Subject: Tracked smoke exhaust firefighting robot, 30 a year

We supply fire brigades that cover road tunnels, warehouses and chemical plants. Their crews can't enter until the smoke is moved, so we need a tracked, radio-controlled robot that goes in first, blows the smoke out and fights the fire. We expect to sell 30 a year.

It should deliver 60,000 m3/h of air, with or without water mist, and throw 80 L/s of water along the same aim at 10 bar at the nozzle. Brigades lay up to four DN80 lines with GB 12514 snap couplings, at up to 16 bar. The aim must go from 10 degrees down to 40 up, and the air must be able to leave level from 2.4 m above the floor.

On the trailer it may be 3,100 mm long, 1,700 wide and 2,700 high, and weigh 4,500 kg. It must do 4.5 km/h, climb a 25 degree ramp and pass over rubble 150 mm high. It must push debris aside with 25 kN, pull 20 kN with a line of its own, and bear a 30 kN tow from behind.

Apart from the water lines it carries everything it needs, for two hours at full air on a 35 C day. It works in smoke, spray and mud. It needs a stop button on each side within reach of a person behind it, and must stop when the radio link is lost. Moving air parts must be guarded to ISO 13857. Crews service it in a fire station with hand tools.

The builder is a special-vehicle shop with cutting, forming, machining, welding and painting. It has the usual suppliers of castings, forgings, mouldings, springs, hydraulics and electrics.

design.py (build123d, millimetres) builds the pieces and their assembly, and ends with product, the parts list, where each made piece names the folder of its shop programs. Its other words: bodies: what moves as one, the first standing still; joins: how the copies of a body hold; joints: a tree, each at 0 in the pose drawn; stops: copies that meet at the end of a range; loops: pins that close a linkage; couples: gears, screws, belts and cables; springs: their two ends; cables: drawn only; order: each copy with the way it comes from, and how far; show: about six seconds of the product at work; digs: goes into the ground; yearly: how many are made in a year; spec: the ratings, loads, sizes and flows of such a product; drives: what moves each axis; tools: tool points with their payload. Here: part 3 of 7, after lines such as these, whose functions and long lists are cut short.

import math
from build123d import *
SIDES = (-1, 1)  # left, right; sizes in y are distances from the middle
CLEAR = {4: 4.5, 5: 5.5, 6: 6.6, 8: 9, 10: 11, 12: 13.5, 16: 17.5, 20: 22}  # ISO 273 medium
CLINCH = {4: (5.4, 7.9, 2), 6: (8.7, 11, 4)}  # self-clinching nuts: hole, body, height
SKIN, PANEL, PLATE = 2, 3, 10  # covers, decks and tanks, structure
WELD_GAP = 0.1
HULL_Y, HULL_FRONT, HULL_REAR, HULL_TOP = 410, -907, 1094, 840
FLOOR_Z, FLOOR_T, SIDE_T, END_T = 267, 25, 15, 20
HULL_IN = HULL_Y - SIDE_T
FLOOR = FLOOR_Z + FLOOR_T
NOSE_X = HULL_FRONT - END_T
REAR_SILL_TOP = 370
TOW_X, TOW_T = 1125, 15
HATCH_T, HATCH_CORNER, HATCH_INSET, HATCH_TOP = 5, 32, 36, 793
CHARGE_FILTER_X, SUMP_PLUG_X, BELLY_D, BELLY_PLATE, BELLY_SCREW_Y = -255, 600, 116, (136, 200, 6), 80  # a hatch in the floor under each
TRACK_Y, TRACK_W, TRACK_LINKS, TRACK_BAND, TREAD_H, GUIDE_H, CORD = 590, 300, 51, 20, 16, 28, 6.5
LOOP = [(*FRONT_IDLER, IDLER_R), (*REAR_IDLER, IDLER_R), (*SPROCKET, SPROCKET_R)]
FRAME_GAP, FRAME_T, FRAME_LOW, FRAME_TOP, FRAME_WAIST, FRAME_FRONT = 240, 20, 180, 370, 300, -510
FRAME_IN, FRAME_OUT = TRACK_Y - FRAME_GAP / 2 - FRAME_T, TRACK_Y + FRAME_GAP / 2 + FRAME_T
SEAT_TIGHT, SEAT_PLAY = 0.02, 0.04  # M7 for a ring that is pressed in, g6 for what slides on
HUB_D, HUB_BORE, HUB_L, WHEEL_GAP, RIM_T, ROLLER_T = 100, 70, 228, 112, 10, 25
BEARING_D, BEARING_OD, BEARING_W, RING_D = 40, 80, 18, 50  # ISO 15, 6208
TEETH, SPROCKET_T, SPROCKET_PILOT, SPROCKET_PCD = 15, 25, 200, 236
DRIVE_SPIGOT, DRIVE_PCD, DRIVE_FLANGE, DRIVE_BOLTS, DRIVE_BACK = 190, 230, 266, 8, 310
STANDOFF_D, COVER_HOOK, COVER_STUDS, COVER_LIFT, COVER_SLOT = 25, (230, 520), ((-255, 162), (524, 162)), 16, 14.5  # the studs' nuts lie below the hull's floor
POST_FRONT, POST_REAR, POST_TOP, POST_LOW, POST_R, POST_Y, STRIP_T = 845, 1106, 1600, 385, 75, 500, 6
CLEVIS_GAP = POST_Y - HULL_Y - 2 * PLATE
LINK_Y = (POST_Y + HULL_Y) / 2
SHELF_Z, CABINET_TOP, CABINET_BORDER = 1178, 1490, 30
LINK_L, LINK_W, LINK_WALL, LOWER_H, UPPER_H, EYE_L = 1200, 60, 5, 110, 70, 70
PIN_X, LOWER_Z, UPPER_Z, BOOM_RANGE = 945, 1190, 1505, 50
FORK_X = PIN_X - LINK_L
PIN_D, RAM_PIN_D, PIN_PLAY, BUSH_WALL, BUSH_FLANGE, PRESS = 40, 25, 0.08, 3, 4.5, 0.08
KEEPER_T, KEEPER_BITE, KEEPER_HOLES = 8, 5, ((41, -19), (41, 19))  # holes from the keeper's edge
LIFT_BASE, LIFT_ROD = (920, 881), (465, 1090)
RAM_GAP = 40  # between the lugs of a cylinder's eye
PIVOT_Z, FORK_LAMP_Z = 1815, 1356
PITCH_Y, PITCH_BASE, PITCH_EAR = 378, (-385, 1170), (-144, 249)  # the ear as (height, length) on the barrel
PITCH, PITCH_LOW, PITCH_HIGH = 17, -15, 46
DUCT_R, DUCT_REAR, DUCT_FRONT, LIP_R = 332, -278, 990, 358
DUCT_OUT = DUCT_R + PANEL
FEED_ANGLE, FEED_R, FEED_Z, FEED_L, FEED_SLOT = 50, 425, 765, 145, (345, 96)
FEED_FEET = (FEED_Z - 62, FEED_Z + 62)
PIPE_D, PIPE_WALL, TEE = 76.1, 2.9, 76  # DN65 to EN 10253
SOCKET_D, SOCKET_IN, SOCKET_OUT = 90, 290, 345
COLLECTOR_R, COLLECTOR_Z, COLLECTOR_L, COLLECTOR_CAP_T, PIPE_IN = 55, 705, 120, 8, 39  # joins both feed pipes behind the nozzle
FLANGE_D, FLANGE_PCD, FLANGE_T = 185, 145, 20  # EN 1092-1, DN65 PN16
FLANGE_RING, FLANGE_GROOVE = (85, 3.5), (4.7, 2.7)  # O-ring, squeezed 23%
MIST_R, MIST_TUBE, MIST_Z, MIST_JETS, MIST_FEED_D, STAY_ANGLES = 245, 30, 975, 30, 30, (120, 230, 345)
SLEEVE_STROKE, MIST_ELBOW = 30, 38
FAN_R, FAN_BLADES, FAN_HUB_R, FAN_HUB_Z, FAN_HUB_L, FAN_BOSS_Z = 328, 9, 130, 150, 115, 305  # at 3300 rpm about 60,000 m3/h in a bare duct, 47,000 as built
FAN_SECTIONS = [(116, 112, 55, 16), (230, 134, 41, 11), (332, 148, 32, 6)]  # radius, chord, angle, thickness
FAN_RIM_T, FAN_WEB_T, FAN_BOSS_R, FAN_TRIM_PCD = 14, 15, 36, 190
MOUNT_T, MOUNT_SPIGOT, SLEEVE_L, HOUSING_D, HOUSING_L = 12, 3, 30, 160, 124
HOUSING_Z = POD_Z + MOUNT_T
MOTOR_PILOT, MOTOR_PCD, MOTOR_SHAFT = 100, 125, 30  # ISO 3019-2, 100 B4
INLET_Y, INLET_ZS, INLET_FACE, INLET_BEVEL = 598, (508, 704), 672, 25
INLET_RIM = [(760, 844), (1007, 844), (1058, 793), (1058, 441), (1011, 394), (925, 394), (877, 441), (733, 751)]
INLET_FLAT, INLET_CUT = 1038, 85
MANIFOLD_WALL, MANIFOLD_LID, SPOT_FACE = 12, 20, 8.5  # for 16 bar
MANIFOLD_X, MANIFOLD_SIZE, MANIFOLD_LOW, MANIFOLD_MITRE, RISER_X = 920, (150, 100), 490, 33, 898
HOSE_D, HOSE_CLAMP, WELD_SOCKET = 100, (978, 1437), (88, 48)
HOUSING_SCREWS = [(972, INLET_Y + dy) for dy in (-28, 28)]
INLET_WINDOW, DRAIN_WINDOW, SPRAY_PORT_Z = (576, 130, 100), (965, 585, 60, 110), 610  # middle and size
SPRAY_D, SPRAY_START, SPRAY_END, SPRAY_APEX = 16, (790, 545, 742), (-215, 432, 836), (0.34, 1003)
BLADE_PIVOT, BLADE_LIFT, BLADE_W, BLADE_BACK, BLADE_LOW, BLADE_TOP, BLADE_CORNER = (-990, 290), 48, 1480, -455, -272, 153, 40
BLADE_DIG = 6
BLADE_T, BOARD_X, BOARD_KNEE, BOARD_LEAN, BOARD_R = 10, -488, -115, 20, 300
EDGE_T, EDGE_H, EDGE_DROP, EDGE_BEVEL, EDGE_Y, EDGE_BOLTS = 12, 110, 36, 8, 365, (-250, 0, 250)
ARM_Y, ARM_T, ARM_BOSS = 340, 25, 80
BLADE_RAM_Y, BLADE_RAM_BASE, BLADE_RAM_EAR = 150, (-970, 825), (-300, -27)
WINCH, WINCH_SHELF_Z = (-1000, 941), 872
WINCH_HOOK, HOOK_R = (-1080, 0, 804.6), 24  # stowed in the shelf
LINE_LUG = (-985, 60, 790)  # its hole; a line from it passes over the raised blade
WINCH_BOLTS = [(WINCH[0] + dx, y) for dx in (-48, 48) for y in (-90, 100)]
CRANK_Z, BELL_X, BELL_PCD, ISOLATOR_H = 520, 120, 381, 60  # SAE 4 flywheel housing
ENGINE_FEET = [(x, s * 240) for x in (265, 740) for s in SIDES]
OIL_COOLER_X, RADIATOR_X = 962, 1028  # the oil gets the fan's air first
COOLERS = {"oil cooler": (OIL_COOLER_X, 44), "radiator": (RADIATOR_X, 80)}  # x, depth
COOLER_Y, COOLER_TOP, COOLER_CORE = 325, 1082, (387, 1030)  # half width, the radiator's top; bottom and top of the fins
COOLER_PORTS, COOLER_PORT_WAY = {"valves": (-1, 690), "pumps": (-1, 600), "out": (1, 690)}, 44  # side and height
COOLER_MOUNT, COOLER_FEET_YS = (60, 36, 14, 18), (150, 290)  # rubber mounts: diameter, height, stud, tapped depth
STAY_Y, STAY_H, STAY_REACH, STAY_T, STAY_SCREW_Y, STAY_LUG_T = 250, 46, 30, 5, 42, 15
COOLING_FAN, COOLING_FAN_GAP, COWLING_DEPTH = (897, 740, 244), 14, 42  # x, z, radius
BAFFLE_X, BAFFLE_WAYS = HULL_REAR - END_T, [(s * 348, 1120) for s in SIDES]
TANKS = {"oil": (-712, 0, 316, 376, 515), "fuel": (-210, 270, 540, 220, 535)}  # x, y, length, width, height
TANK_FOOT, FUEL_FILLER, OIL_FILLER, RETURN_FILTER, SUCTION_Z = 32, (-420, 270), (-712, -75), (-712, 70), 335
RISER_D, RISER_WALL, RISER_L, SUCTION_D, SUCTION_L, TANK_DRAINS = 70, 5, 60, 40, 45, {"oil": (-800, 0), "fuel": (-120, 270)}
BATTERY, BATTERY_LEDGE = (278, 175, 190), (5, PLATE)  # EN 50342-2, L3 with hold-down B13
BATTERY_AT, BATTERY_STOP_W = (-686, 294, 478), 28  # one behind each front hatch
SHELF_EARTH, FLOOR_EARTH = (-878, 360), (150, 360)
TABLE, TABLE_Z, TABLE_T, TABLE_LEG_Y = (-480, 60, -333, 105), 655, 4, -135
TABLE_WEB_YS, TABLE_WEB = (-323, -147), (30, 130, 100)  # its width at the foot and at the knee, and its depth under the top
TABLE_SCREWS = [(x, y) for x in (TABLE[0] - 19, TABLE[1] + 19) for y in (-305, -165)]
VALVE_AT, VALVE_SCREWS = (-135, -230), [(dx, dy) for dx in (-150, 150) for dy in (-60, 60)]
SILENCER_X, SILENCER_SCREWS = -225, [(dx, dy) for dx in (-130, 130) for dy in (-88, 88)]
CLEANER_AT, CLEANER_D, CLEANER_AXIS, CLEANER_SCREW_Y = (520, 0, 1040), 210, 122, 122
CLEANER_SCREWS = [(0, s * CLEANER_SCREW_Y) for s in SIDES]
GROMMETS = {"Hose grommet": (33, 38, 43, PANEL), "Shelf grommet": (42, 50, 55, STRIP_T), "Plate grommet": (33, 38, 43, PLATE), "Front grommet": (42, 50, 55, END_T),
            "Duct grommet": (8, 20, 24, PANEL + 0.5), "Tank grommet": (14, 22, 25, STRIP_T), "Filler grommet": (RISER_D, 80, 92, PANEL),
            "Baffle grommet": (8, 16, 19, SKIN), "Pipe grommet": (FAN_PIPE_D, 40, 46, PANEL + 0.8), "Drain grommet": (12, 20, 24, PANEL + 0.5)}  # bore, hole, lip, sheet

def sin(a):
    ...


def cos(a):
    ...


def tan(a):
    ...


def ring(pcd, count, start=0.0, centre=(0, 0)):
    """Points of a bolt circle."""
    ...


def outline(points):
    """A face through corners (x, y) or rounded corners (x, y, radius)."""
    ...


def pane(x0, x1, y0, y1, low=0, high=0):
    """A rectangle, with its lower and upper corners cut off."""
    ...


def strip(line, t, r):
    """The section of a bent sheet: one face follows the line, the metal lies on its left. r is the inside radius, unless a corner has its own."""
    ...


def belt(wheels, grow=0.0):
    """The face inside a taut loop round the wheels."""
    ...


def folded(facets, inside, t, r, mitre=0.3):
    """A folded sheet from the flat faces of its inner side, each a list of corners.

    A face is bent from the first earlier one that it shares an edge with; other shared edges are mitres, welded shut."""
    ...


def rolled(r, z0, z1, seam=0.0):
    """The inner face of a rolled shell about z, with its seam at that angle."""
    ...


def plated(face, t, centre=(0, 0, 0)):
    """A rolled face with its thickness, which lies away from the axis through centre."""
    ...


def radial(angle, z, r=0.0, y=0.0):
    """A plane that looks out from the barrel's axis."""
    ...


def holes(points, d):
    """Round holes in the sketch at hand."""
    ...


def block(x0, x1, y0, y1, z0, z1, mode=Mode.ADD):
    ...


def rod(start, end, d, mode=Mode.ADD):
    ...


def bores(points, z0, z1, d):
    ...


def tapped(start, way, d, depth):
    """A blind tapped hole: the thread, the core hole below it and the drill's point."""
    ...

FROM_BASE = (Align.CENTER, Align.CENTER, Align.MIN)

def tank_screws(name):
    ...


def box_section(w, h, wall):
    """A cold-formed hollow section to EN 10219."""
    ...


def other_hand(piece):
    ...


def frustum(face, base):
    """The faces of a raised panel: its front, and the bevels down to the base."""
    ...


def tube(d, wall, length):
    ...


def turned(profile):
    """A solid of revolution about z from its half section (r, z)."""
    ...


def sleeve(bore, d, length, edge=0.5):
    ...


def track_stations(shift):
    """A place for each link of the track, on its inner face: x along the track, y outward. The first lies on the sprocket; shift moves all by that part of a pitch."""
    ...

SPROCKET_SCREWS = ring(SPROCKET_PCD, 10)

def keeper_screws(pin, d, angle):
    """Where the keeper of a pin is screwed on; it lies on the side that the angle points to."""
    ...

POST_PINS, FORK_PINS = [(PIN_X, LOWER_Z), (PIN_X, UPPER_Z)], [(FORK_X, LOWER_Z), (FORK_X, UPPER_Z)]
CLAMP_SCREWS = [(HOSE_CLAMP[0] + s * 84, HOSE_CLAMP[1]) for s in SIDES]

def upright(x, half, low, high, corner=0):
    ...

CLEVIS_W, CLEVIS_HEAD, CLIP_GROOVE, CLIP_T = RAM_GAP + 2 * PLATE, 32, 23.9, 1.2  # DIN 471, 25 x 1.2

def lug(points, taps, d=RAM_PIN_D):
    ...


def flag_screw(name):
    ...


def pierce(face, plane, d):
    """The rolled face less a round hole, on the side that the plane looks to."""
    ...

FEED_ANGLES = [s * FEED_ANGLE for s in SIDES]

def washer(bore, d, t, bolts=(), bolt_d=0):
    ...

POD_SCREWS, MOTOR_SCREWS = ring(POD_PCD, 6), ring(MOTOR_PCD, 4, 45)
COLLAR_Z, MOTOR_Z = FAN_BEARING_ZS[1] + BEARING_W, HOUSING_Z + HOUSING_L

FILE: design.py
def make_bearing_housing():
    # For two bearings 6208 and the motor's pilot to ISO 3019-2
    r, seat, rear, front = HOUSING_D / 2, (BEARING_OD - SEAT_TIGHT) / 2, MOUNT_SPIGOT + BEARING_W, COLLAR_Z - HOUSING_Z
    with BuildPart() as part:
        add(turned([(seat + 1, 0), (r - 1, 0), (r, 1), (r, HOUSING_L - 1), (r - 1, HOUSING_L), (MOTOR_PILOT / 2 + 1, HOUSING_L), (MOTOR_PILOT / 2, HOUSING_L - 1),
                    (MOTOR_PILOT / 2, front),
                    (seat + 1, front), (seat, front - 1), (seat, front - BEARING_W), (HUB_BORE / 2, front - BEARING_W), (HUB_BORE / 2, rear), (seat, rear),
                    (seat, 1)]))
        for x, y in MOTOR_SCREWS:
            tapped((x, y, 0), (0, 0, 1), 10, 22)
            tapped((x, y, HOUSING_L), (0, 0, -1), 10, 22)
    return part.part


WEB_Z = FAN_HUB_Z + FAN_HUB_L - FAN_WEB_T
KEY, KEY_DEPTH, KEY_Z = (12, 8, 45), 5, 276  # DIN 6885 A
MOTOR_KEY, SHAFT_END, SOCKET_DEPTH = (8, 3.3), MOTOR_Z - 10, 42


def make_fan_shaft():
    # Keyed to the impeller and to the motor's shaft
    r, end, start = BEARING_D / 2, (BEARING_D - SEAT_PLAY) / 2, WEB_Z + 1
    with BuildPart() as part:
        add(turned([(0, start), (end - 1, start), (end, start + 1), (end, FAN_BOSS_Z), (r, FAN_BOSS_Z + 2), (r, COLLAR_Z), (RING_D / 2, COLLAR_Z),
                    (RING_D / 2, SHAFT_END - 1), (RING_D / 2 - 1, SHAFT_END),
                    (MOTOR_SHAFT / 2 + 1, SHAFT_END), (MOTOR_SHAFT / 2, SHAFT_END - 1), (MOTOR_SHAFT / 2, SHAFT_END - SOCKET_DEPTH), (0, SHAFT_END - SOCKET_DEPTH)]))
        block(0, MOTOR_SHAFT / 2 + MOTOR_KEY[1], -MOTOR_KEY[0] / 2, MOTOR_KEY[0] / 2, SHAFT_END - SOCKET_DEPTH + 4, SHAFT_END, Mode.SUBTRACT)
        with BuildSketch(radial(0, KEY_Z, r - KEY_DEPTH)):
            SlotOverall(KEY[2], KEY[0])
        extrude(amount=KEY_DEPTH, mode=Mode.SUBTRACT)
        tapped((0, 0, start), (0, 0, 1), 12, 26)
    return part.part


def make_shaft_sleeve():
    return sleeve(BEARING_D + 0.1, RING_D, SLEEVE_L)


def blade_section(r, chord, angle, thickness):
    """A cambered section square to the radius: two arcs that run into round edges."""
    half, edge, camber, flanks = chord / 2, 2, 0.06 * chord, []
    for side in (1, -1):
        sag = camber + side * (thickness / 2 - edge)
        x, y, _ = Vector(half, 0) + Vector(half, (sag**2 - half**2) / (2 * sag)).normalized() * edge * side
        flanks.append([(-side * x, y), (0, -sag - side * edge), (side * x, y)])
    back, face = flanks
    arcs = [back, [back[2], (half + edge, 0), face[0]], face, [face[2], (-half - edge, 0), back[0]]]
    place = Plane((r, 0, FAN_HUB_Z + FAN_HUB_L / 2), (0, cos(angle), sin(angle)), (1, 0, 0))
    return place * Face(Wire([Edge.make_three_point_arc(*arc) for arc in arcs]))


def impeller_form(stock=0):
    """Hub and blades as they are cast, with that stock on the ends of the boss."""
    front, inner, taper = FAN_HUB_Z + FAN_HUB_L, FAN_HUB_R - FAN_RIM_T, tan(2)
    with BuildPart() as blade:
        loft([blade_section(*section) for section in FAN_SECTIONS])
        add(collar(2 * FAN_HUB_R - 8, 2 * FAN_R, FAN_HUB_Z, front), mode=Mode.INTERSECT)
    with BuildPart() as form:
        add(turned([(0, WEB_Z - stock), (FAN_BOSS_R - taper * stock, WEB_Z - stock), (FAN_BOSS_R + taper * 4, WEB_Z + 4, 3), (inner, WEB_Z + 4, 8),
                    (inner + taper * (WEB_Z - FAN_HUB_Z), FAN_HUB_Z, 3), (FAN_HUB_R, FAN_HUB_Z, 3), (FAN_HUB_R, front, 3), (FAN_BOSS_R + taper * (FAN_BOSS_Z - front), front, 8),
                    (FAN_BOSS_R - taper * stock, FAN_BOSS_Z + stock), (0, FAN_BOSS_Z + stock)]))
        with PolarLocations(0, FAN_BLADES, 180 / FAN_BLADES):
            add(blade.part)
        fillet([edge for edge in form.edges() if edge.geom_type not in (GeomType.LINE, GeomType.CIRCLE) and abs(math.hypot(*list(edge @ 0.5)[:2]) - FAN_HUB_R) < 0.1], 3)
    return form.part


FAN_TRIM_HOLES = ring(FAN_TRIM_PCD, FAN_BLADES)


def make_impeller_hub():
    # Cast in one with its blades. Balanced to ISO 21940 G6.3, by screws in the tapped holes of its web
    with BuildPart() as part:
        add(impeller_form())
        bores([(0, 0)], WEB_Z, FAN_BOSS_Z, BEARING_D)
        block(0, BEARING_D / 2 + KEY[1] - KEY_DEPTH + 0.3, -KEY[0] / 2, KEY[0] / 2, WEB_Z, FAN_BOSS_Z, Mode.SUBTRACT)
        bores(FAN_TRIM_HOLES, WEB_Z, FAN_BOSS_Z, 8)
    return part.part


def make_hub_washer():
    return washer(CLEAR[12], 60, 6)


def make_water_socket():
    # Leads the water through the duct's wall
    length, r, seat = SOCKET_OUT - SOCKET_IN, SOCKET_D / 2, PIPE_D / 2 - 0.05
    return turned([(35, 0), (r, 0), (r, length - 1), (r - 1, length), (seat + 1.5, length), (seat, length - 4), (seat, 8), (35, 8)])


SPIGOT_L, O_RING, O_RING_Z = FEED_R - TEE - SOCKET_IN - 9, (70, 3.5), -26


def make_water_spigot():
    # Plugs into the socket with an O-ring 70 x 3.5
    r, groove = PIPE_D / 2 - 0.15, O_RING[0] / 2 + 0.2
    return turned([(32, -SPIGOT_L), (r - 1, -SPIGOT_L), (r, 2 - SPIGOT_L), (r, O_RING_Z - 2.5), (groove, O_RING_Z - 2.5), (groove, O_RING_Z + 2.5), (r, O_RING_Z + 2.5),
        (r, 0), (32, 0)])


def make_feed_bridge():
    # Takes the water's thrust from the feed pipe's screws straight to the socket
    with BuildPart() as part:
        with BuildSketch():
            add(belt([(0, 0, SOCKET_D / 2 + 10), (FEED_FEET[1] - FEED_Z, 0, 18)]))
            mirror(about=Plane.YZ)
            holes([(0, 0)], SOCKET_D + 2 * WELD_GAP)
            holes([(z - FEED_Z, 0) for z in FEED_FEET], CLEAR[10])
        extrude(amount=SOCKET_OUT - DUCT_OUT)
    return part.part


def make_feed_tube():
    return tube(PIPE_D, PIPE_WALL, FEED_L)


def make_feed_cap():
    with BuildPart() as part:
        Cylinder(PIPE_D / 2, 4, align=FROM_BASE)
    return part.part


def make_feed_foot():
    with BuildPart() as part:
        Cylinder(STANDOFF_D / 2, FEED_R - PIPE_D / 2 - SOCKET_OUT, align=FROM_BASE)
        tapped((0, 0, 0), (0, 0, 1), 10, 22)
    return part.part


def make_monitor_pipe():
    return tube(PIPE_D, PIPE_WALL, SOCKET_IN - PIPE_IN)


def make_collector():
    face = rolled(COLLECTOR_R, COLLECTOR_Z, COLLECTOR_Z + COLLECTOR_L, 130)
    for angle, d in (*((a, PIPE_D) for a in FEED_ANGLES), (180, MIST_FEED_D)):
        face = pierce(face, radial(angle, FEED_Z), d + 2 * WELD_GAP)
    with BuildPart() as part:
        add(plated(face, PANEL))
    return part.part


def make_collector_cap():
    with BuildPart() as part:
        rod((0, 0, 0), (0, 0, -COLLECTOR_CAP_T), 2 * (COLLECTOR_R + PANEL + 3))
    return part.part


FLANGE_Z, FLANGE_SCREWS = COLLECTOR_Z + COLLECTOR_L, ring(FLANGE_PCD, 4, 10)


def make_monitor_flange():
    # DN65 PN16 to EN 1092-1
    with BuildPart() as part:
        add(washer(PIPE_D - 2 * PIPE_WALL, FLANGE_D, FLANGE_T, FLANGE_SCREWS, 16))
        with BuildSketch(Plane.XY.offset(FLANGE_T)):
            Circle(FLANGE_RING[0] / 2 + FLANGE_RING[1])
            Circle(FLANGE_RING[0] / 2 + FLANGE_RING[1] - FLANGE_GROOVE[0], mode=Mode.SUBTRACT)
        extrude(amount=-FLANGE_GROOVE[1], mode=Mode.SUBTRACT)
    return part.part


def make_monitor_stay():
    """Carries the monitor's flange and, on its step, the mist ring."""
    front, tip = MIST_Z - MIST_TUBE / 2 - FLANGE_Z, DUCT_R - WELD_GAP
    with BuildPart() as part:
        with BuildSketch(Plane.XZ):
            add(outline([(FLANGE_D / 2, -10), (tip, -40), (tip, front), (MIST_R - 30, front), (FLANGE_D / 2, FLANGE_T)]))
        extrude(amount=STRIP_T / 2, both=True)
    return part.part


MIST_HOLES = ring(2 * MIST_R, MIST_JETS, 180 / MIST_JETS)


def make_mist_feed():
    return tube(MIST_FEED_D, 2, MIST_Z - MIST_TUBE / 2 - FEED_Z - MIST_ELBOW)


def make_mist_ring():
    # Just inside the outlet
    with BuildPart() as part:
        with BuildSketch(Plane.XZ):
            with Locations((MIST_R, 0)):
                Rectangle(MIST_TUBE, MIST_TUBE)
                Rectangle(MIST_TUBE - 2 * PANEL, MIST_TUBE - 2 * PANEL, mode=Mode.SUBTRACT)
        revolve(axis=Axis.Z)
        bores(MIST_HOLES, 0, MIST_TUBE, 8)
        bores([(-MIST_R, 0)], -MIST_TUBE, 0, 23)
    return part.part


# ---------------------------------------------------------------- inlets

def inlet_face():
    """The corners of an inlet housing's flat outer face."""
    p, flat = INLET_RIM, INLET_FLAT
    return [p[0], (flat - INLET_CUT, p[0][1]), (flat, p[0][1] - INLET_CUT), (flat, p[4][1] + INLET_CUT), (flat - INLET_CUT, p[4][1]), *p[5:]]


INLET_INSIDE, INLET_SHOULDER = (930, -INLET_Y, 620), INLET_FACE - INLET_BEVEL


def at_y(points, y):
    return [(x, -y, z) for x, z in points]


def make_left_inlet_face():
    face, rim = at_y(inlet_face(), INLET_FACE - SKIN), at_y(INLET_RIM, INLET_SHOULDER + WELD_GAP)
    with BuildPart() as part:
        add(folded([face, *([face[k], face[k + 1], rim[k + 1], rim[k]] for k in (2, 1, 3))], INLET_INSIDE, SKIN, SKIN))
    return part.part


def make_right_inlet_face():
    return other_hand(make_left_inlet_face())

def make_left_inlet_back():
    root, rim = at_y(INLET_RIM, POST_Y + 1), at_y(INLET_RIM, INLET_SHOULDER)
    face = at_y(inlet_face(), INLET_FACE - SKIN - WELD_GAP)
    wall = lambda k: [root[k], root[k + 1], rim[k + 1], rim[k]]
    with BuildPart() as part:
        add(folded([wall(2), wall(1), wall(3), [root[0], root[1], rim[1], face[1], face[0]], [root[4], root[5], face[5], face[4], rim[4]]], INLET_INSIDE, SKIN, SKIN))
        top = INLET_RIM[0][1]
        bores([(RISER_X, -INLET_Y)], top, top + SKIN, 78)
        bores([(x, -y) for x, y in HOUSING_SCREWS], top, top + SKIN, CLEAR[8])
        for z in INLET_ZS:
            with BuildSketch(Plane.YZ.offset(INLET_RIM[2][0])):
                with Locations((-INLET_WINDOW[0], z)):
                    RectangleRounded(*INLET_WINDOW[1:], 20)
            extrude(amount=SKIN, mode=Mode.SUBTRACT)
        with BuildSketch(Plane.XY.offset(INLET_RIM[4][1])):
            with Locations((DRAIN_WINDOW[0], -DRAIN_WINDOW[1])):
                RectangleRounded(*DRAIN_WINDOW[2:], 15)
        extrude(amount=-SKIN, mode=Mode.SUBTRACT)
    return part.part


def make_right_inlet_back():
    return other_hand(make_left_inlet_back())


def spray_plane(side):
    """The upright plane of a spray tube, with x along it."""
    start, end = (Vector(x, side * y, z) for x, y, z in (SPRAY_START, SPRAY_END))
    way = Vector(end.X - start.X, end.Y - start.Y).normalized()
    return Plane(start, way, way.cross(Vector(0, 0, 1)))


SPRAY_RUN = round(math.dist(SPRAY_START[:2], SPRAY_END[:2]))
SPRAY_LINE = [(0, 0), (round(SPRAY_RUN * SPRAY_APEX[0]), SPRAY_APEX[1] - SPRAY_START[2]), (SPRAY_RUN, SPRAY_END[2] - SPRAY_START[2]),
    (SPRAY_RUN, SPRAY_END[2] - SPRAY_START[2] - 56)]
SPRAY_BEND, SPRAY_WAY = 32, Vector(*SPRAY_LINE[1]).normalized()
SPRAY_FALL = math.degrees(math.atan2(SPRAY_LINE[1][1] - SPRAY_LINE[2][1], SPRAY_LINE[2][0] - SPRAY_LINE[1][0]))
SPRAY_JET, SPRAY_HOLE = Plane((SPRAY_LINE[1][0] + 60 * cos(SPRAY_FALL), SPRAY_LINE[1][1] - 60 * sin(SPRAY_FALL), 0), z_dir=(-sin(SPRAY_FALL), -cos(SPRAY_FALL), 0)), 5


def make_left_inlet_front():
    line = [INLET_RIM[k] for k in (5, 6, 7, 0)]
    with BuildPart() as part:
        with BuildSketch(Plane.XZ.offset(POST_Y + 1)):
            add(strip(line, SKIN, SKIN))
        extrude(amount=INLET_FACE - SKIN - WELD_GAP - POST_Y - 1)
        facet = (Vector(*line[3]) - Vector(*line[2])).normalized()
        wall = Plane((line[2][0], 0, line[2][1]), (0, 1, 0), (-facet.Y, 0, facet.X)).offset(SKIN / 2)
        spot = wall.intersect(Axis(spray_plane(-1).origin, spray_plane(-1).from_local_coords(SPRAY_WAY) - spray_plane(-1).origin))
        add(Solid.make_cylinder(12, 2 * SKIN, Plane(spot, z_dir=wall.z_dir).offset(-SKIN)), mode=Mode.SUBTRACT)
    return part.part


def make_right_inlet_front():
    return other_hand(make_left_inlet_front())


def make_spray_tube():
    with BuildPart() as part:
        with BuildLine() as path:
            FilletPolyline(SPRAY_LINE, radius=SPRAY_BEND)
        with BuildSketch(Plane((0, 0, 0), z_dir=SPRAY_WAY)):
            Circle(SPRAY_D / 2)
            Circle(SPRAY_D / 2 - 2, mode=Mode.SUBTRACT)
        sweep(path=path.line)
        add(Solid.make_cylinder(SPRAY_HOLE / 2, SPRAY_D, SPRAY_JET), mode=Mode.SUBTRACT)
    return part.part


BRACKET_W, BRACKET_Z = 36, HATCH_TOP + 6
SPRAY_FOOT = (SPRAY_END[0] + BRACKET_W / 2, BRACKET_Z + 20)


def make_spray_bracket():
    """The tube lies in one of its notches, so that it serves both sides."""
    reach = SPRAY_END[1] - HULL_Y
    with BuildPart() as part:
        with BuildSketch(Plane.YZ):
            add(strip([(0, BRACKET_Z + 32), (0, BRACKET_Z), (reach + 14, BRACKET_Z)], PANEL, PANEL))
        extrude(amount=BRACKET_W / 2, both=True)
        bores([(s * BRACKET_W / 2, reach) for s in SIDES], BRACKET_Z, BRACKET_Z + PANEL, SPRAY_D + 2 * WELD_GAP)
        rod((0, 0, SPRAY_FOOT[1]), (0, PANEL, SPRAY_FOOT[1]), CLEAR[6], Mode.SUBTRACT)
    return part.part


SPRAY_GUARD_AT, SPRAY_GUARD_L, SPRAY_COLLAR_L = 20, round(math.hypot(*SPRAY_LINE[1])) - 38, 24


def make_spray_guard():
    return tube(SPRAY_D + 4, 2, SPRAY_GUARD_L)


def make_spray_collar():
    """Stiffens the guard's upper end."""
    return tube(SPRAY_D + 9, 2.5, SPRAY_COLLAR_L)


MANIFOLD_TOP, SOCKET_X = INLET_RIM[0][1] - MANIFOLD_LID, MANIFOLD_X + MANIFOLD_SIZE[0] / 2 - SPOT_FACE


def make_manifold():
    # Joins two inlets to one riser, inside the housing
    low = MANIFOLD_LOW - MANIFOLD_TOP
    with BuildPart() as part:
        extrude(box_section(*MANIFOLD_SIZE, MANIFOLD_WALL), amount=low - 100)
        split(bisect_by=Plane((0, 0, low), z_dir=(sin(MANIFOLD_MITRE), 0, cos(MANIFOLD_MITRE))))
        for z in INLET_ZS:
            rod((0, 0, z - MANIFOLD_TOP), (MANIFOLD_SIZE[0], 0, z - MANIFOLD_TOP), 70, Mode.SUBTRACT)
            rod((SOCKET_X - MANIFOLD_X, 0, z - MANIFOLD_TOP), (MANIFOLD_SIZE[0], 0, z - MANIFOLD_TOP), WELD_SOCKET[0] + 0.4, Mode.SUBTRACT)
        rod((0, 0, SPRAY_PORT_Z - MANIFOLD_TOP), (-MANIFOLD_SIZE[0], 0, SPRAY_PORT_Z - MANIFOLD_TOP), 16, Mode.SUBTRACT)
    return part.part


def make_manifold_top():
    with BuildPart() as part:
        with BuildSketch():
            RectangleRounded(*MANIFOLD_SIZE, 2 * MANIFOLD_WALL)
            holes([(RISER_X - MANIFOLD_X, 0)], WELD_SOCKET[0] + 2 * WELD_GAP)
        extrude(amount=MANIFOLD_LID)
        for x, y in HOUSING_SCREWS:
            tapped((x - MANIFOLD_X, y - INLET_Y, MANIFOLD_LID), (0, 0, -1), 8, 12)
    return part.part


DRAIN_X = 55


def make_manifold_bottom():
    with BuildPart() as part:
        with BuildSketch():
            RectangleRounded(round(MANIFOLD_SIZE[0] / cos(MANIFOLD_MITRE)), MANIFOLD_SIZE[1], 2 * MANIFOLD_WALL)
            holes([(DRAIN_X, 0)], 10)
        extrude(amount=-MANIFOLD_WALL)
    return part.part


def make_manifold_stay():
    with BuildPart() as part:
        block(-55, 55, 0, INLET_Y - MANIFOLD_SIZE[1] / 2 - POST_Y, 0, STRIP_T)
    return part.part


def make_hose_clamp():
    half, reach = HOSE_D / 2 + 7, INLET_Y - POST_Y
    with BuildPart() as part:
        with BuildSketch():
            add(strip([(-half - 42, 0), (-half, 0), (-half, reach + half, half - 6), (half, reach + half, half - 6), (half, 0), (half + 42, 0)], PANEL, PANEL))
        extrude(amount=12, both=True)
        for x, _ in CLAMP_SCREWS:
            rod((x - HOSE_CLAMP[0], 0, 0), (x - HOSE_CLAMP[0], PANEL, 0), CLEAR[8], Mode.SUBTRACT)
    return part.part


# ---------------------------------------------------------------- blade

BLADE_IN = BLADE_W / 2 - BLADE_T
BOARD_LOW = BLADE_LOW + BLADE_T * (1 + sin(BOARD_LEAN))
BOARD_FOOT = (BOARD_X - (BOARD_KNEE - BOARD_LOW) * tan(BOARD_LEAN), BOARD_LOW)
BOARD_LINE = [(BOARD_X, BLADE_TOP - BLADE_T), (BOARD_X, BOARD_KNEE, BOARD_R), BOARD_FOOT]
EDGE_PLANE = Plane((BOARD_FOOT[0], 0, BOARD_FOOT[1]), (sin(BOARD_LEAN), 0, cos(BOARD_LEAN)), (-cos(BOARD_LEAN), 0, sin(BOARD_LEAN)))
EDGE_BOLT_UP = 45


def blade_front_view(half):
    """The inside of the blade's end plates and top strip."""
    return pane(-BLADE_IN, BLADE_IN, BLADE_LOW, BLADE_TOP - BLADE_T, high=BLADE_CORNER) & pane(-BLADE_IN, 0 if half else BLADE_IN, BLADE_LOW, BLADE_TOP)


def make_blade_back():
    with BuildPart() as part:
        extrude(Plane.YZ * (blade_front_view(False) & pane(-BLADE_W, BLADE_W, BLADE_LOW + BLADE_T, BLADE_TOP)), amount=BLADE_T, dir=(-1, 0, 0))
    return part.part


def make_left_mouldboard():
    # Rolled in two halves
    with BuildPart() as part:
        with BuildSketch(Plane.XZ):
            add(strip(BOARD_LINE, BLADE_T, BOARD_R))
        extrude(amount=BLADE_IN)
        extrude(Plane.YZ * blade_front_view(True), amount=700, dir=(-1, 0, 0), mode=Mode.INTERSECT)
        for y in EDGE_BOLTS:
            add(Solid.make_cylinder(5, BLADE_T, Plane(EDGE_PLANE.from_local_coords((EDGE_BOLT_UP, y - EDGE_Y, 0)), z_dir=-EDGE_PLANE.z_dir)), mode=Mode.SUBTRACT)
    return part.part


def make_right_mouldboard():
    return other_hand(make_left_mouldboard())


def make_wear_edge():
    # Bolted on, so that it can be renewed; it stands 18 below the sole and the end plates
    with BuildPart() as part:
        with BuildSketch(Plane.XZ):
            add(outline([(-EDGE_DROP, EDGE_T), (-EDGE_DROP, EDGE_BEVEL), (EDGE_BEVEL - EDGE_DROP, 0), (EDGE_H - EDGE_DROP, 0), (EDGE_H - EDGE_DROP, EDGE_T)]))
        extrude(amount=EDGE_Y - 1, both=True)
        bores([(EDGE_BOLT_UP, y) for y in EDGE_BOLTS], 0, EDGE_T, CLEAR[10])
    return part.part


def make_blade_top():
    with BuildPart() as part:
        block(BOARD_X - 4, BLADE_BACK, BLADE_CORNER - BLADE_IN, BLADE_IN - BLADE_CORNER, BLADE_TOP - BLADE_T, BLADE_TOP)
    return part.part


def make_blade_sole():
    with BuildPart() as part:
        block(round(BOARD_FOOT[0]) + 4, BLADE_BACK, -BLADE_IN, BLADE_IN, BLADE_LOW, BLADE_LOW + BLADE_T)
    return part.part


def make_blade_end():
    front, top = BOARD_X - 4, BLADE_TOP - BLADE_T - BLADE_CORNER
    with BuildPart() as part:
        with BuildSketch(Plane.XZ):
            add(outline([(BLADE_BACK, BLADE_LOW), (BLADE_BACK, top), (front, top), (front, BOARD_KNEE + 15, BOARD_R), (BOARD_FOOT[0] - 19, BLADE_LOW)]))
        extrude(amount=BLADE_T / 2, both=True)
    return part.part


def make_blade_corner():
    with BuildPart() as part:
        block(BOARD_X - 4, BLADE_BACK, -BLADE_CORNER * cos(45), BLADE_CORNER * cos(45), 0, BLADE_T)
    return part.part


def make_blade_arm():
    with BuildPart() as part:
        with BuildSketch(Plane.XZ):
            with BuildLine():
                ThreePointArc((BLADE_BACK, -193), (-200, -136), (22, -52))
                ThreePointArc((22, -52), (56, 0), (4, 56))
                ThreePointArc((4, 56), (-200, 44), (BLADE_BACK, 74))
                Line((BLADE_BACK, 74), (BLADE_BACK, -193))
            make_face()
            holes([(0, 0)], ARM_BOSS + 2 * WELD_GAP)
        extrude(amount=ARM_T / 2, both=True)
    return part.part


def make_arm_boss():
    return sleeve(PIN_D + 2 * BUSH_WALL, ARM_BOSS, LINK_W, 0.8)


def make_blade_lug():
    back = BLADE_BACK - BLADE_RAM_EAR[0]
    return lug([(back, -95), (28, -26, 26), (28, 27, 26), (-60, 27), (back, 60)], flag_screw("blade lug"))


def make_pivot_lug():
    back = NOSE_X - BLADE_PIVOT[0]
    return lug([(back, FLOOR_Z - BLADE_PIVOT[1]), (back, 150), (-42, 92, 25), (-42, -42, 38), (30, -42, 30)], keeper_screws((0, 0), PIN_D, 90), PIN_D)


def make_ram_lug():
    """Carries a blade cylinder and the winch's shelf."""
    back, top = NOSE_X - BLADE_RAM_BASE[0], WINCH_SHELF_Z - PLATE - BLADE_RAM_BASE[1]
    return lug([(back, -75), (back, HULL_TOP - BLADE_RAM_BASE[1]), (back - 6, top), (-90, top), (-90, top - 15), (-22, -26, 24), (back - 18, -32)], flag_screw("ram lug"))


def make_line_lug():
    # Takes the winch's hook when a pulley block doubles the line
    back = NOSE_X - LINE_LUG[0]
    with BuildPart() as part:
        with BuildSketch(Plane.XZ):
            add(outline([(back, -60), (back, 40), (-34, 34, 25), (-34, -34, 25)]))
            holes([(0, 0)], 32)
        extrude(amount=TOW_T / 2, both=True)
    return part.part


def make_winch_shelf():
    with BuildPart() as part:
        with BuildSketch():
            add(pane(WINCH[0] - 68, NOSE_X - 5, -BLADE_RAM_Y - 45, BLADE_RAM_Y + 45, 10, 10))
            holes(WINCH_BOLTS, CLEAR[10])
            holes([(WINCH_HOOK[0] + 2 * HOOK_R, 0)], 22)
        extrude(amount=-PLATE)
    return part.part


# ---------------------------------------------------------------- engine bay

def tank_floor(name):
    x, y, length, width, _ = TANKS[name]
    with BuildPart() as part:
        with BuildSketch():
            Rectangle(length + 2 * TANK_FOOT, width + 8)
            holes([(u - x, v - y) for u, v in tank_screws(name)], CLEAR[10])
            holes([Vector(*TANK_DRAINS[name]) - Vector(x, y)], 10)
        extrude(amount=5)
    return part.part


def tank_wall(name, port=0):
    """Two of these, turned end for end, make the four walls."""
    _, _, length, width, height = TANKS[name]
    x, y = length / 2 - PANEL, width / 2 - PANEL
    with BuildPart() as part:
        with BuildSketch():
            add(strip([(WELD_GAP - x, y), (x, y), (x, WELD_GAP - y)], PANEL, PANEL))
        extrude(amount=height - 5 - STRIP_T)
        if port:
            rod((x, 0, SUCTION_Z - FLOOR - 5), (length, 0, SUCTION_Z - FLOOR - 5), port, Mode.SUBTRACT)
    return part.part


def tank_lid(name, ports):
    x, y, length, width, _ = TANKS[name]
    with BuildPart() as part:
        with BuildSketch():
            RectangleRounded(length, width, 2 * PANEL)
            for (u, v), d in ports:
                holes([(u - x, v - y)], d)
        extrude(amount=-STRIP_T)
    return part.part


FILTER_SCREWS = [(RETURN_FILTER[0], RETURN_FILTER[1] + s * 62) for s in SIDES]
FUEL_PICKUP = (10, 270)


def make_oil_tank_floor():
    return tank_floor("oil")


def make_oil_tank_wall():
    return tank_wall("oil")


def make_suction_wall():
    return tank_wall("oil", SUCTION_D + 2 * WELD_GAP)


def make_suction_spigot():
    """The suction hose is clamped on it."""
    return tube(SUCTION_D, PANEL, SUCTION_L)


def make_filler_riser():
    """Lifts the fuel cap clear of the deck."""
    return tube(RISER_D, RISER_WALL, RISER_L)


def make_oil_tank_lid():
    return tank_lid("oil", [(OIL_FILLER, 60), (RETURN_FILTER, 92), *((screw, 6) for screw in FILTER_SCREWS)])


def make_fuel_tank_floor():
    return tank_floor("fuel")


def make_fuel_tank_wall():
    return tank_wall("fuel")


def make_fuel_tank_lid():
    return tank_lid("fuel", [(FUEL_FILLER, 60), (FUEL_PICKUP, GROMMETS["Tank grommet"][1])])


def hat(x0, x1, height, foot, t):
    """The section of a bridge that stands on two feet."""
    return strip([(x0 - foot, 0), (x0 + t, 0), (x0 + t, height - t), (x1 - t, height - t), (x1 - t, 0), (x1 + foot, 0)], t, t)


TABLE_NUTS = [(VALVE_AT[0] + u, VALVE_AT[1] + v) for u, v in VALVE_SCREWS] + [(SILENCER_X + u, v) for u, v in SILENCER_SCREWS]


def make_valve_table():
    x0, x1, y0, y1 = TABLE
    with BuildPart() as part:
        with BuildSketch(Plane.XZ.offset(-y1)):
            add(hat(x0, x1, TABLE_Z - FLOOR, 34, TABLE_T))
        extrude(amount=y1 - y0)
        block(x1 - 30, x1 + 50, TABLE_LEG_Y, y1, 0, TABLE_Z, Mode.SUBTRACT)
        block(x0 - 50, x0 + 30, TABLE_LEG_Y, y1, 0, TABLE_Z, Mode.SUBTRACT)
        bores(TABLE_SCREWS, 0, TABLE_T, CLEAR[10])
        bores(TABLE_NUTS, 300, TABLE_Z, CLEAR[8])
    return part.part


def make_table_web():
    """Welded inside both legs and under the top, it keeps the table from swaying fore and aft."""
    (foot, knee, depth), half, top = TABLE_WEB, (TABLE[1] - TABLE[0]) / 2 - TABLE_T - WELD_GAP, TABLE_Z - FLOOR - TABLE_T - WELD_GAP
    with BuildPart() as part:
        with BuildSketch(Plane.XZ):
            add(pane(-half, half, 0, top, high=2 * TABLE_T))
            add(outline([(foot - half, 0), (half - foot, 0), (half - knee, top - depth, 40), (knee - half, top - depth, 40)]), mode=Mode.SUBTRACT)
        extrude(amount=TABLE_T / 2, both=True)
    return part.part


PACK_FACE, RADIATOR_FACE = (x - depth / 2 for x, depth in COOLERS.values())
COWLING_SCREWS = {name: [(x, z) for z in (COOLER_CORE[0] + 60, COOLER_CORE[1] - 60)] for name, (x, _) in COOLERS.items()}


def make_fan_cowling():
    """Makes the engine's fan blow through the whole of both cores. Its ears close the gap between them, and hang the oil cooler on the radiator."""
    low, high = COOLER_CORE
    face, base = (upright(x, COOLER_Y, low, high) for x in (PACK_FACE - COWLING_DEPTH, PACK_FACE))
    facets = frustum(face, base)
    for k in (0, 2):
        facets[k + 1][3:3] = [(RADIATOR_X + 14, y, z + 30 * (1 if z == low else -1)) for _, y, z in (base[k], base[k - 1])]
    with BuildPart() as part:
        add(folded(facets, (PACK_FACE, 0, COOLING_FAN[1]), SKIN, SKIN))
        rod((PACK_FACE, 0, COOLING_FAN[1]), (0, 0, COOLING_FAN[1]), 2 * (COOLING_FAN[2] + COOLING_FAN_GAP), Mode.SUBTRACT)
        for x, z in sum(COWLING_SCREWS.values(), []):
            rod((x, -HULL_Y, z), (x, HULL_Y, z), CLEAR[6], Mode.SUBTRACT)
        for s, z in COOLER_PORTS.values():
            rod((OIL_COOLER_X, 0, z), (OIL_COOLER_X, s * HULL_Y, z), COOLER_PORT_WAY, Mode.SUBTRACT)
    return part.part


STAY_SCREWS = [(0, s * STAY_SCREW_Y) for s in SIDES]
STAY_FACE = RADIATOR_X - STAY_REACH + STAY_T


def make_cooler_stay():
    """Holds the radiator's top, through a rubber mount, to a lug under the cabinet's shelf."""
    with BuildPart() as part:
        with BuildSketch(Plane.XZ):
            add(strip([(-STAY_REACH, STAY_H + COOLER_MOUNT[0] / 2), (-STAY_REACH, 0), (20, 0)], STAY_T, STAY_T))
        extrude(amount=STAY_SCREW_Y + 14, both=True)
        bores(STAY_SCREWS, 0, STAY_T, CLEAR[8])
        rod((-STAY_REACH, 0, STAY_H), (0, 0, STAY_H), CLEAR[12], Mode.SUBTRACT)
    return part.part


def make_stay_lug():
    half, top = COOLER_MOUNT[0] / 2, SHELF_Z - STRIP_T - COOLER_TOP - STAY_H
    with BuildPart() as part:
        with BuildSketch(Plane.YZ):
            add(outline([(-half, top), (-half, -half, 20), (half, -half, 20), (half, top)]))
            holes([(0, 0)], 12)
        extrude(amount=STAY_LUG_T)
    return part.part


def make_bay_baffle():
    """Closes the hull round the coolers, so that their hot air can't come back to the fan."""
    half = [(COOLER_Y - 7, COOLER_TOP - 6), (COOLER_Y - 7, REAR_SILL_TOP), (HULL_IN, REAR_SILL_TOP), (HULL_IN, HULL_TOP), (HULL_Y, HULL_TOP), (HULL_Y, SHELF_Z - STRIP_T)]
    with BuildPart() as part:
        with BuildSketch(Plane.YZ):
            add(outline(half + [(-y, z) for y, z in half[::-1]]))
            holes(BAFFLE_WAYS, GROMMETS["Baffle grommet"][1])
        extrude(amount=SKIN)
    return part.part


def make_battery_shelf():
    with BuildPart() as part:
        with BuildSketch():
            add(pane(HULL_FRONT, BATTERY_AT[0] + BATTERY[0] / 2 + BATTERY_STOP_W + 2, BATTERY_AT[1] - BATTERY[1] / 2 - 10, HULL_IN))
            holes([SHELF_EARTH], 8)
        extrude(amount=PLATE / 2, both=True)
    return part.part


def make_battery_stop():
    """Fits round one end of the battery's foot; the origin is its clamp's screw."""
    half, inner, outer = BATTERY[1] / 2 + 0.5, 0.5 - BATTERY_STOP_W / 2, BATTERY_STOP_W / 2
    with BuildPart() as part:
        with BuildSketch():
            add(pane(inner - 20, outer, -half - 9, half + 9))
            add(pane(inner - 20, inner, -half, half), mode=Mode.SUBTRACT)
            holes([(0, 0)], 8)
        extrude(amount=BATTERY_LEDGE[1])
    return part.part


def make_battery_clamp():
    with BuildPart() as part:
        with BuildSketch():
            add(pane(0.5 - BATTERY_STOP_W / 2 - BATTERY_LEDGE[0], BATTERY_STOP_W / 2, -40, 40, 3, 3))
            holes([(0, 0)], CLEAR[8])
        extrude(amount=KEEPER_T)
    return part.part


# ---------------------------------------------------------------- bought parts, to their outer sizes

def hexagon(flats, z0, z1, mode=Mode.ADD):
    add(extrude(Pos(0, 0, z0) * Face(Wire.make_polygon(ring(flats / cos(30), 6))), z1 - z0, dir=(0, 0, 1)), mode=mode)


def make_screw(size):
    """A screw by its standard and size, such as "ISO4762 M8x16"."""
    standard, d, length = size.split()[0], *map(float, size.split()[1].lstrip("M").split("x"))
    key = {3: 2.5, 4: 3, 5: 4, 6: 5, 8: 6, 10: 8, 12: 10, 16: 14}.get(d, 3)
    with BuildPart() as part:
        rod((0, 0, -length), (0, 0, 0), d)
        if standard == "ISO4026":
            hexagon(d / 2, -0.6 * d, 0, Mode.SUBTRACT)
        elif standard == "ISO4017":
            hexagon({8: 13, 10: 16, 12: 18, 16: 24, 20: 30}[d], 0, {8: 5.3, 10: 6.4, 12: 7.5, 16: 10, 20: 12.5}[d])
        elif standard == "ISO4762":
            rod((0, 0, 0), (0, 0, d), {3: 5.5, 4: 7, 5: 8.5, 6: 10, 8: 13, 10: 16, 12: 18, 16: 24}[d])
            hexagon(key, 0.45 * d, d, Mode.SUBTRACT)
        elif standard != "ROD":
            r, h = (1.75 if d > 5 else 1.9) * d / 2, 0.55 * d
            add(turned([(0, 0), (r, 0), (r, 0.15 * h), (0.85 * r, 0.5 * h), (0.4 * r, h), (0, h)]))
            hexagon(0.5 * d, 0.4 * h, h, Mode.SUBTRACT)
    return part.part


def make_nut(d, flats, height):
    with BuildPart() as part:
        hexagon(flats, 0, height)
        bores([(0, 0)], 0, height, d)
    return part.part


def collar(bore, d, z0, z1):
    return turned([(bore / 2, z0), (d / 2, z0), (d / 2, z1), (bore / 2, z1)])


def make_clinch_nut(d):
    hole, body, height = CLINCH[d]
    return turned([(d / 2, -0.9), (hole / 2, -0.9), (hole / 2, 0), (body / 2, 0), (body / 2, height), (d / 2, height)])


def make_lock_nut(d, flats, height, top):
    with BuildPart() as part:
        add(make_nut(d, flats, height))
        add(collar(d, 0.9 * flats, height, top))
    return part.part


def make_bearing_inner(width):
    half = width / 2
    return turned([(BEARING_D / 2, 0, 1), (26, 0), (26, half - 4), (31, half - 4), (31, half + 4), (26, half + 4), (26, width), (BEARING_D / 2, width, 1)])


def make_bearing_outer(width):
    half, out = width / 2, BEARING_OD / 2
    return turned([(26.05, 1), (34, 1), (34, 0), (out, 0, 1), (out, width, 1), (34, width), (34, width - 1), (26.05, width - 1), (26.05, half + 4.05),
        (31.05, half + 4.05), (31.05, half - 4.05), (26.05, half - 4.05)])


def make_track():
    half = TRACK_W / 2
    with BuildPart() as part:
        extrude(Plane.XZ * (belt(LOOP, TRACK_BAND) - belt(LOOP)), amount=half, both=True)
        tread = outline([(-31, TRACK_BAND - 4), (31, TRACK_BAND - 4), (23, TRACK_BAND + TREAD_H - 1.5), (0, TRACK_BAND + TREAD_H), (-23, TRACK_BAND + TREAD_H - 1.5)])
        guide = outline([(-17, 3), (-7, -GUIDE_H), (7, -GUIDE_H), (17, 3)])
        prism = lambda face, y0, y1: Solid.extrude(Plane.XZ.offset(-y0) * face, (0, y1 - y0, 0))
        lugs = []
        for k, here in enumerate(track_stations(0.5)):
            split_y = (-45, 45)[k % 2]
            lugs += [prism(here * tread, -half, split_y - 14), prism(here * tread, split_y + 14, half)]
            lugs += [prism(here * guide, y, y + 30) for y in (-WHEEL_GAP / 2 + 5, WHEEL_GAP / 2 - 35)]
        add(lugs)
        add([prism(here * pane(-19, 19, -8, TRACK_BAND + 1), -16, 16) for here in track_stations(0)], mode=Mode.SUBTRACT)
    return part.part


def make_drive_case():
    """z runs outward from the flange's seat on the track frame."""
    seat = FRAME_IN + FRAME_T
    with BuildPart() as part:
        add(turned([(0, DRIVE_BACK - seat), (80, DRIVE_BACK - seat), (DRIVE_SPIGOT / 2, DRIVE_BACK - seat + 15), (DRIVE_SPIGOT / 2, 0), (DRIVE_FLANGE / 2, 0),
            (DRIVE_FLANGE / 2, 28), (98, 28), (98, 45), (60, 45), (60, 150), (70, 150), (70, 170), (0, 170)]))
        bores(ring(DRIVE_PCD, DRIVE_BOLTS, 22.5), 0, 28, 16)
    return part.part


SPROCKET_SEAT = TRACK_Y - SPROCKET_T / 2 - FRAME_IN - FRAME_T


def make_drive_hub():
    seat, pilot = SPROCKET_SEAT, SPROCKET_PILOT / 2
    with BuildPart() as part:
        add(turned([(60.05, 45.1), (102, 45.1), (102, seat - 22), (130, seat - 22), (130, seat), (pilot, seat), (pilot, 215), (pilot - 12, 228), (0, 228), (0, 170.1),
            (70.05, 170.1), (70.05, 149.9), (60.05, 149.9)]))
        bores(SPROCKET_SCREWS, seat - 22, seat, 12)
    return part.part


def swung(point, pivot, angle):
    """A point (x, z) turned about a pivot; a positive angle lifts what lies ahead of it."""
    dx, dz = point[0] - pivot[0], point[1] - pivot[1]
    return pivot[0] + dx * cos(angle) + dz * sin(angle), pivot[1] - dx * sin(angle) + dz * cos(angle)


PITCH_ROD = swung((FORK_X - PITCH_EAR[1], PIVOT_Z + PITCH_EAR[0]), (FORK_X, PIVOT_Z), PITCH)
BLADE_ROD = swung((BLADE_PIVOT[0] + BLADE_RAM_EAR[0], BLADE_PIVOT[1] + BLADE_RAM_EAR[1]), BLADE_PIVOT, BLADE_LIFT)
# bore, outside, rod, barrel length, base eye width, start of the valve block, base, rod pin, y, pivot and range of what it moves
RAMS = {"Lift": (50, 60, 28, 428, CLEVIS_GAP - 1, 150, LIFT_BASE, LIFT_ROD, LINK_Y, POST_PINS[0], (0, BOOM_RANGE)),
        "Pitch": (40, 48, 22, 405, RAM_GAP - 1, 110, PITCH_BASE, PITCH_ROD, PITCH_Y, (FORK_X, PIVOT_Z), (PITCH_LOW - PITCH, PITCH_HIGH - PITCH)),
        "Blade": (63, 73, 35, 370, RAM_GAP - 1, 155, BLADE_RAM_BASE, BLADE_ROD, BLADE_RAM_Y, BLADE_PIVOT, (-BLADE_LIFT - BLADE_DIG, 0))}
GLAND, PISTON, EYE_R = 30, 30, 22


def ram_lengths(name):
    """Between the pins: as drawn, shut and open."""
    *_, base, pin, _, pivot, ends = RAMS[name]
    return math.dist(base, pin), *sorted(math.dist(base, swung(pin, pivot, a)) for a in ends)


def make_ram_barrel(name):
    """z runs from the base pin, which lies along x."""
    bore, d, rod_d, length, width, valve, *_ = RAMS[name]
    _, shut, full = ram_lengths(name)
    with BuildPart() as part:
        add(turned([(0, 12), (17, 12), (17, 34), (d / 2, 44), (d / 2, length), (0, length)]))
        rod((-width / 2, 0, 0), (width / 2, 0, 0), 2 * EYE_R)
        block(-18, 18, d / 2 - 4, d / 2 + 34, valve, valve + 150)
        for z in (valve + 10, valve + 140):
            rod((-21, d / 2 + 16, z), (21, d / 2 + 16, z), 10)  # screw heads
        rod((0, d / 2 + 16, valve - 36), (0, d / 2 + 16, valve + 186), 14)
        rod((0, d / 2 + 3, valve + 150), (0, d / 2 + 3, length - 50), 10)
        rod((-width, 0, 0), (width, 0, 0), RAM_PIN_D, Mode.SUBTRACT)
        bores([(0, 0)], length - GLAND - PISTON - (full - shut), length - GLAND, bore)
        bores([(0, 0)], length - GLAND, length, rod_d)
    return part.part


def make_ram_rod(name):
    """z runs to the rod pin at the origin."""
    bore, _, rod_d, length, *_ = RAMS[name]
    piston = length - GLAND - ram_lengths(name)[2]
    with BuildPart() as part:
        rod((0, 0, piston), (0, 0, 0), rod_d - 0.1)
        rod((0, 0, piston - PISTON), (0, 0, piston), bore - 0.1)
        rod((0.5 - RAM_GAP / 2, 0, 0), (RAM_GAP / 2 - 0.5, 0, 0), 2 * EYE_R)
        rod((-RAM_GAP, 0, 0), (RAM_GAP, 0, 0), RAM_PIN_D, Mode.SUBTRACT)
    return part.part


def make_circlip():
    with BuildPart() as part:
        add(collar(CLIP_GROOVE, 31, 0, CLIP_T))
        block(0, 20, -2, 2, 0, CLIP_T, Mode.SUBTRACT)
    return part.part


def make_small_jet(d, depth, flats, height):
    """A fitting that screws in at z = 0: a grease nipple, a nozzle or a plug."""
    with BuildPart() as part:
        rod((0, 0, -depth), (0, 0, 0), d)
        hexagon(flats, 0, height / 2)
        rod((0, 0, 0), (0, 0, height), 0.7 * flats)
        bores([(0, 0)], -depth, height, 0.3 * d)
    return part.part


def make_drain_cock():
    with BuildPart() as part:
        rod((0, 0, -10), (0, 0, 0), 10)
        hexagon(14, 0, 8)
        rod((0, 0, 8), (0, 0, 44), 13)
        rod((0, 0, 30), (16, 0, 30), 7)
        block(16, 20, -16, 16, 25, 35)  # wing
        bores([(0, 0)], -10, 44, 5)
    return part.part


def make_spray_union():
    """An elbow that screws in at z = 0; the hose goes on toward +x."""
    with BuildPart() as part:
        rod((0, 0, -12), (0, 0, 0), 16)
        hexagon(22, 0, 6)
        rod((0, 0, 6), (0, 0, 22), 16)
        rod((0, 0, 14), (26, 0, 14), 14)
        bores([(0, 0)], -12, 18, 9)
        rod((0, 0, 14), (26, 0, 14), 8, Mode.SUBTRACT)
    return part.part

def make_engine():
    with BuildPart() as part:
        block(230, 800, -150, 150, 430, 850)  # crankcase
        block(310, 700, -130, 130, 325, 430)  # sump
        block(245, 790, -135, 135, 850, 960)  # head
        with Locations((520, 0, 960)):
            Box(520, 190, 2 * (CLEANER_AT[2] - 960))  # rocker cover
        fillet(part.edges().filter_by(Axis.Z), 18)
        rod((BELL_X, 0, CRANK_Z), (232, 0, CRANK_Z), 404)  # flywheel housing
        rod((SUMP_PLUG_X, 0, 315), (SUMP_PLUG_X, 0, 325), 26)  # drain plug
        block(800, 835, -130, 130, 440, 820)  # gear case
        rod((835, 0, CRANK_Z), (870, 0, CRANK_Z), 170)  # crank pulley
        rod((835, 0, COOLING_FAN[1]), (915, 0, COOLING_FAN[1]), 120)  # water pump and fan hub
        for k in range(7):
            add(Location((COOLING_FAN[0], 0, COOLING_FAN[1]), (360 * k / 7, 0, 0)) * Rot(Z=25) * Solid.make_box(4, 90, 190, Plane((-2, -45, 50))))
        rod((690, -205, 790), (865, -205, 790), 135)  # alternator
        rod((230, 200, 600), (470, 200, 600), 105)  # starter
        block(300, 370, 175, 225, 640, 672)  # its solenoid and start relay
        rod((560, -190, 520), (560, -190, 680), 95)  # oil filter
        block(330, 500, -230, -140, 640, 790)  # injection pump
        rod((280, -160, 915), (760, -160, 915), 75)  # inlet manifold
        rod((280, 160, 900), (760, 160, 900), 70)  # exhaust manifold
        rod((400, 205, 965), (570, 205, 965), 135)  # turbocharger
        for x, y in ENGINE_FEET:
            block(x - 32, x + 32, y / 2, y * 1.14, FLOOR + ISOLATOR_H, FLOOR + ISOLATOR_H + 15)
            block(x - 32, x + 32, y / 2, y * 0.72, FLOOR + ISOLATOR_H, 470)
        block(CLEANER_AT[0] - 25, CLEANER_AT[0] + 25, -CLEANER_SCREW_Y - 18, CLEANER_SCREW_Y + 18, CLEANER_AT[2] - 20, CLEANER_AT[2])
        bores(ENGINE_FEET, FLOOR + ISOLATOR_H, FLOOR + ISOLATOR_H + 15, CLEAR[12])
        bores([(CLEANER_AT[0] + u, v) for u, v in CLEANER_SCREWS], CLEANER_AT[2] - 20, CLEANER_AT[2], 8)
        rod((BELL_X, 0, CRANK_Z), (BELL_X + 50, 0, CRANK_Z), 362, Mode.SUBTRACT)
        for y, z in BELL_SCREWS:
            rod((BELL_X, y, z), (BELL_X + 25, y, z), 10, Mode.SUBTRACT)
    return part.part


BELL_SCREWS = ring(BELL_PCD, 6, 0, (0, CRANK_Z))
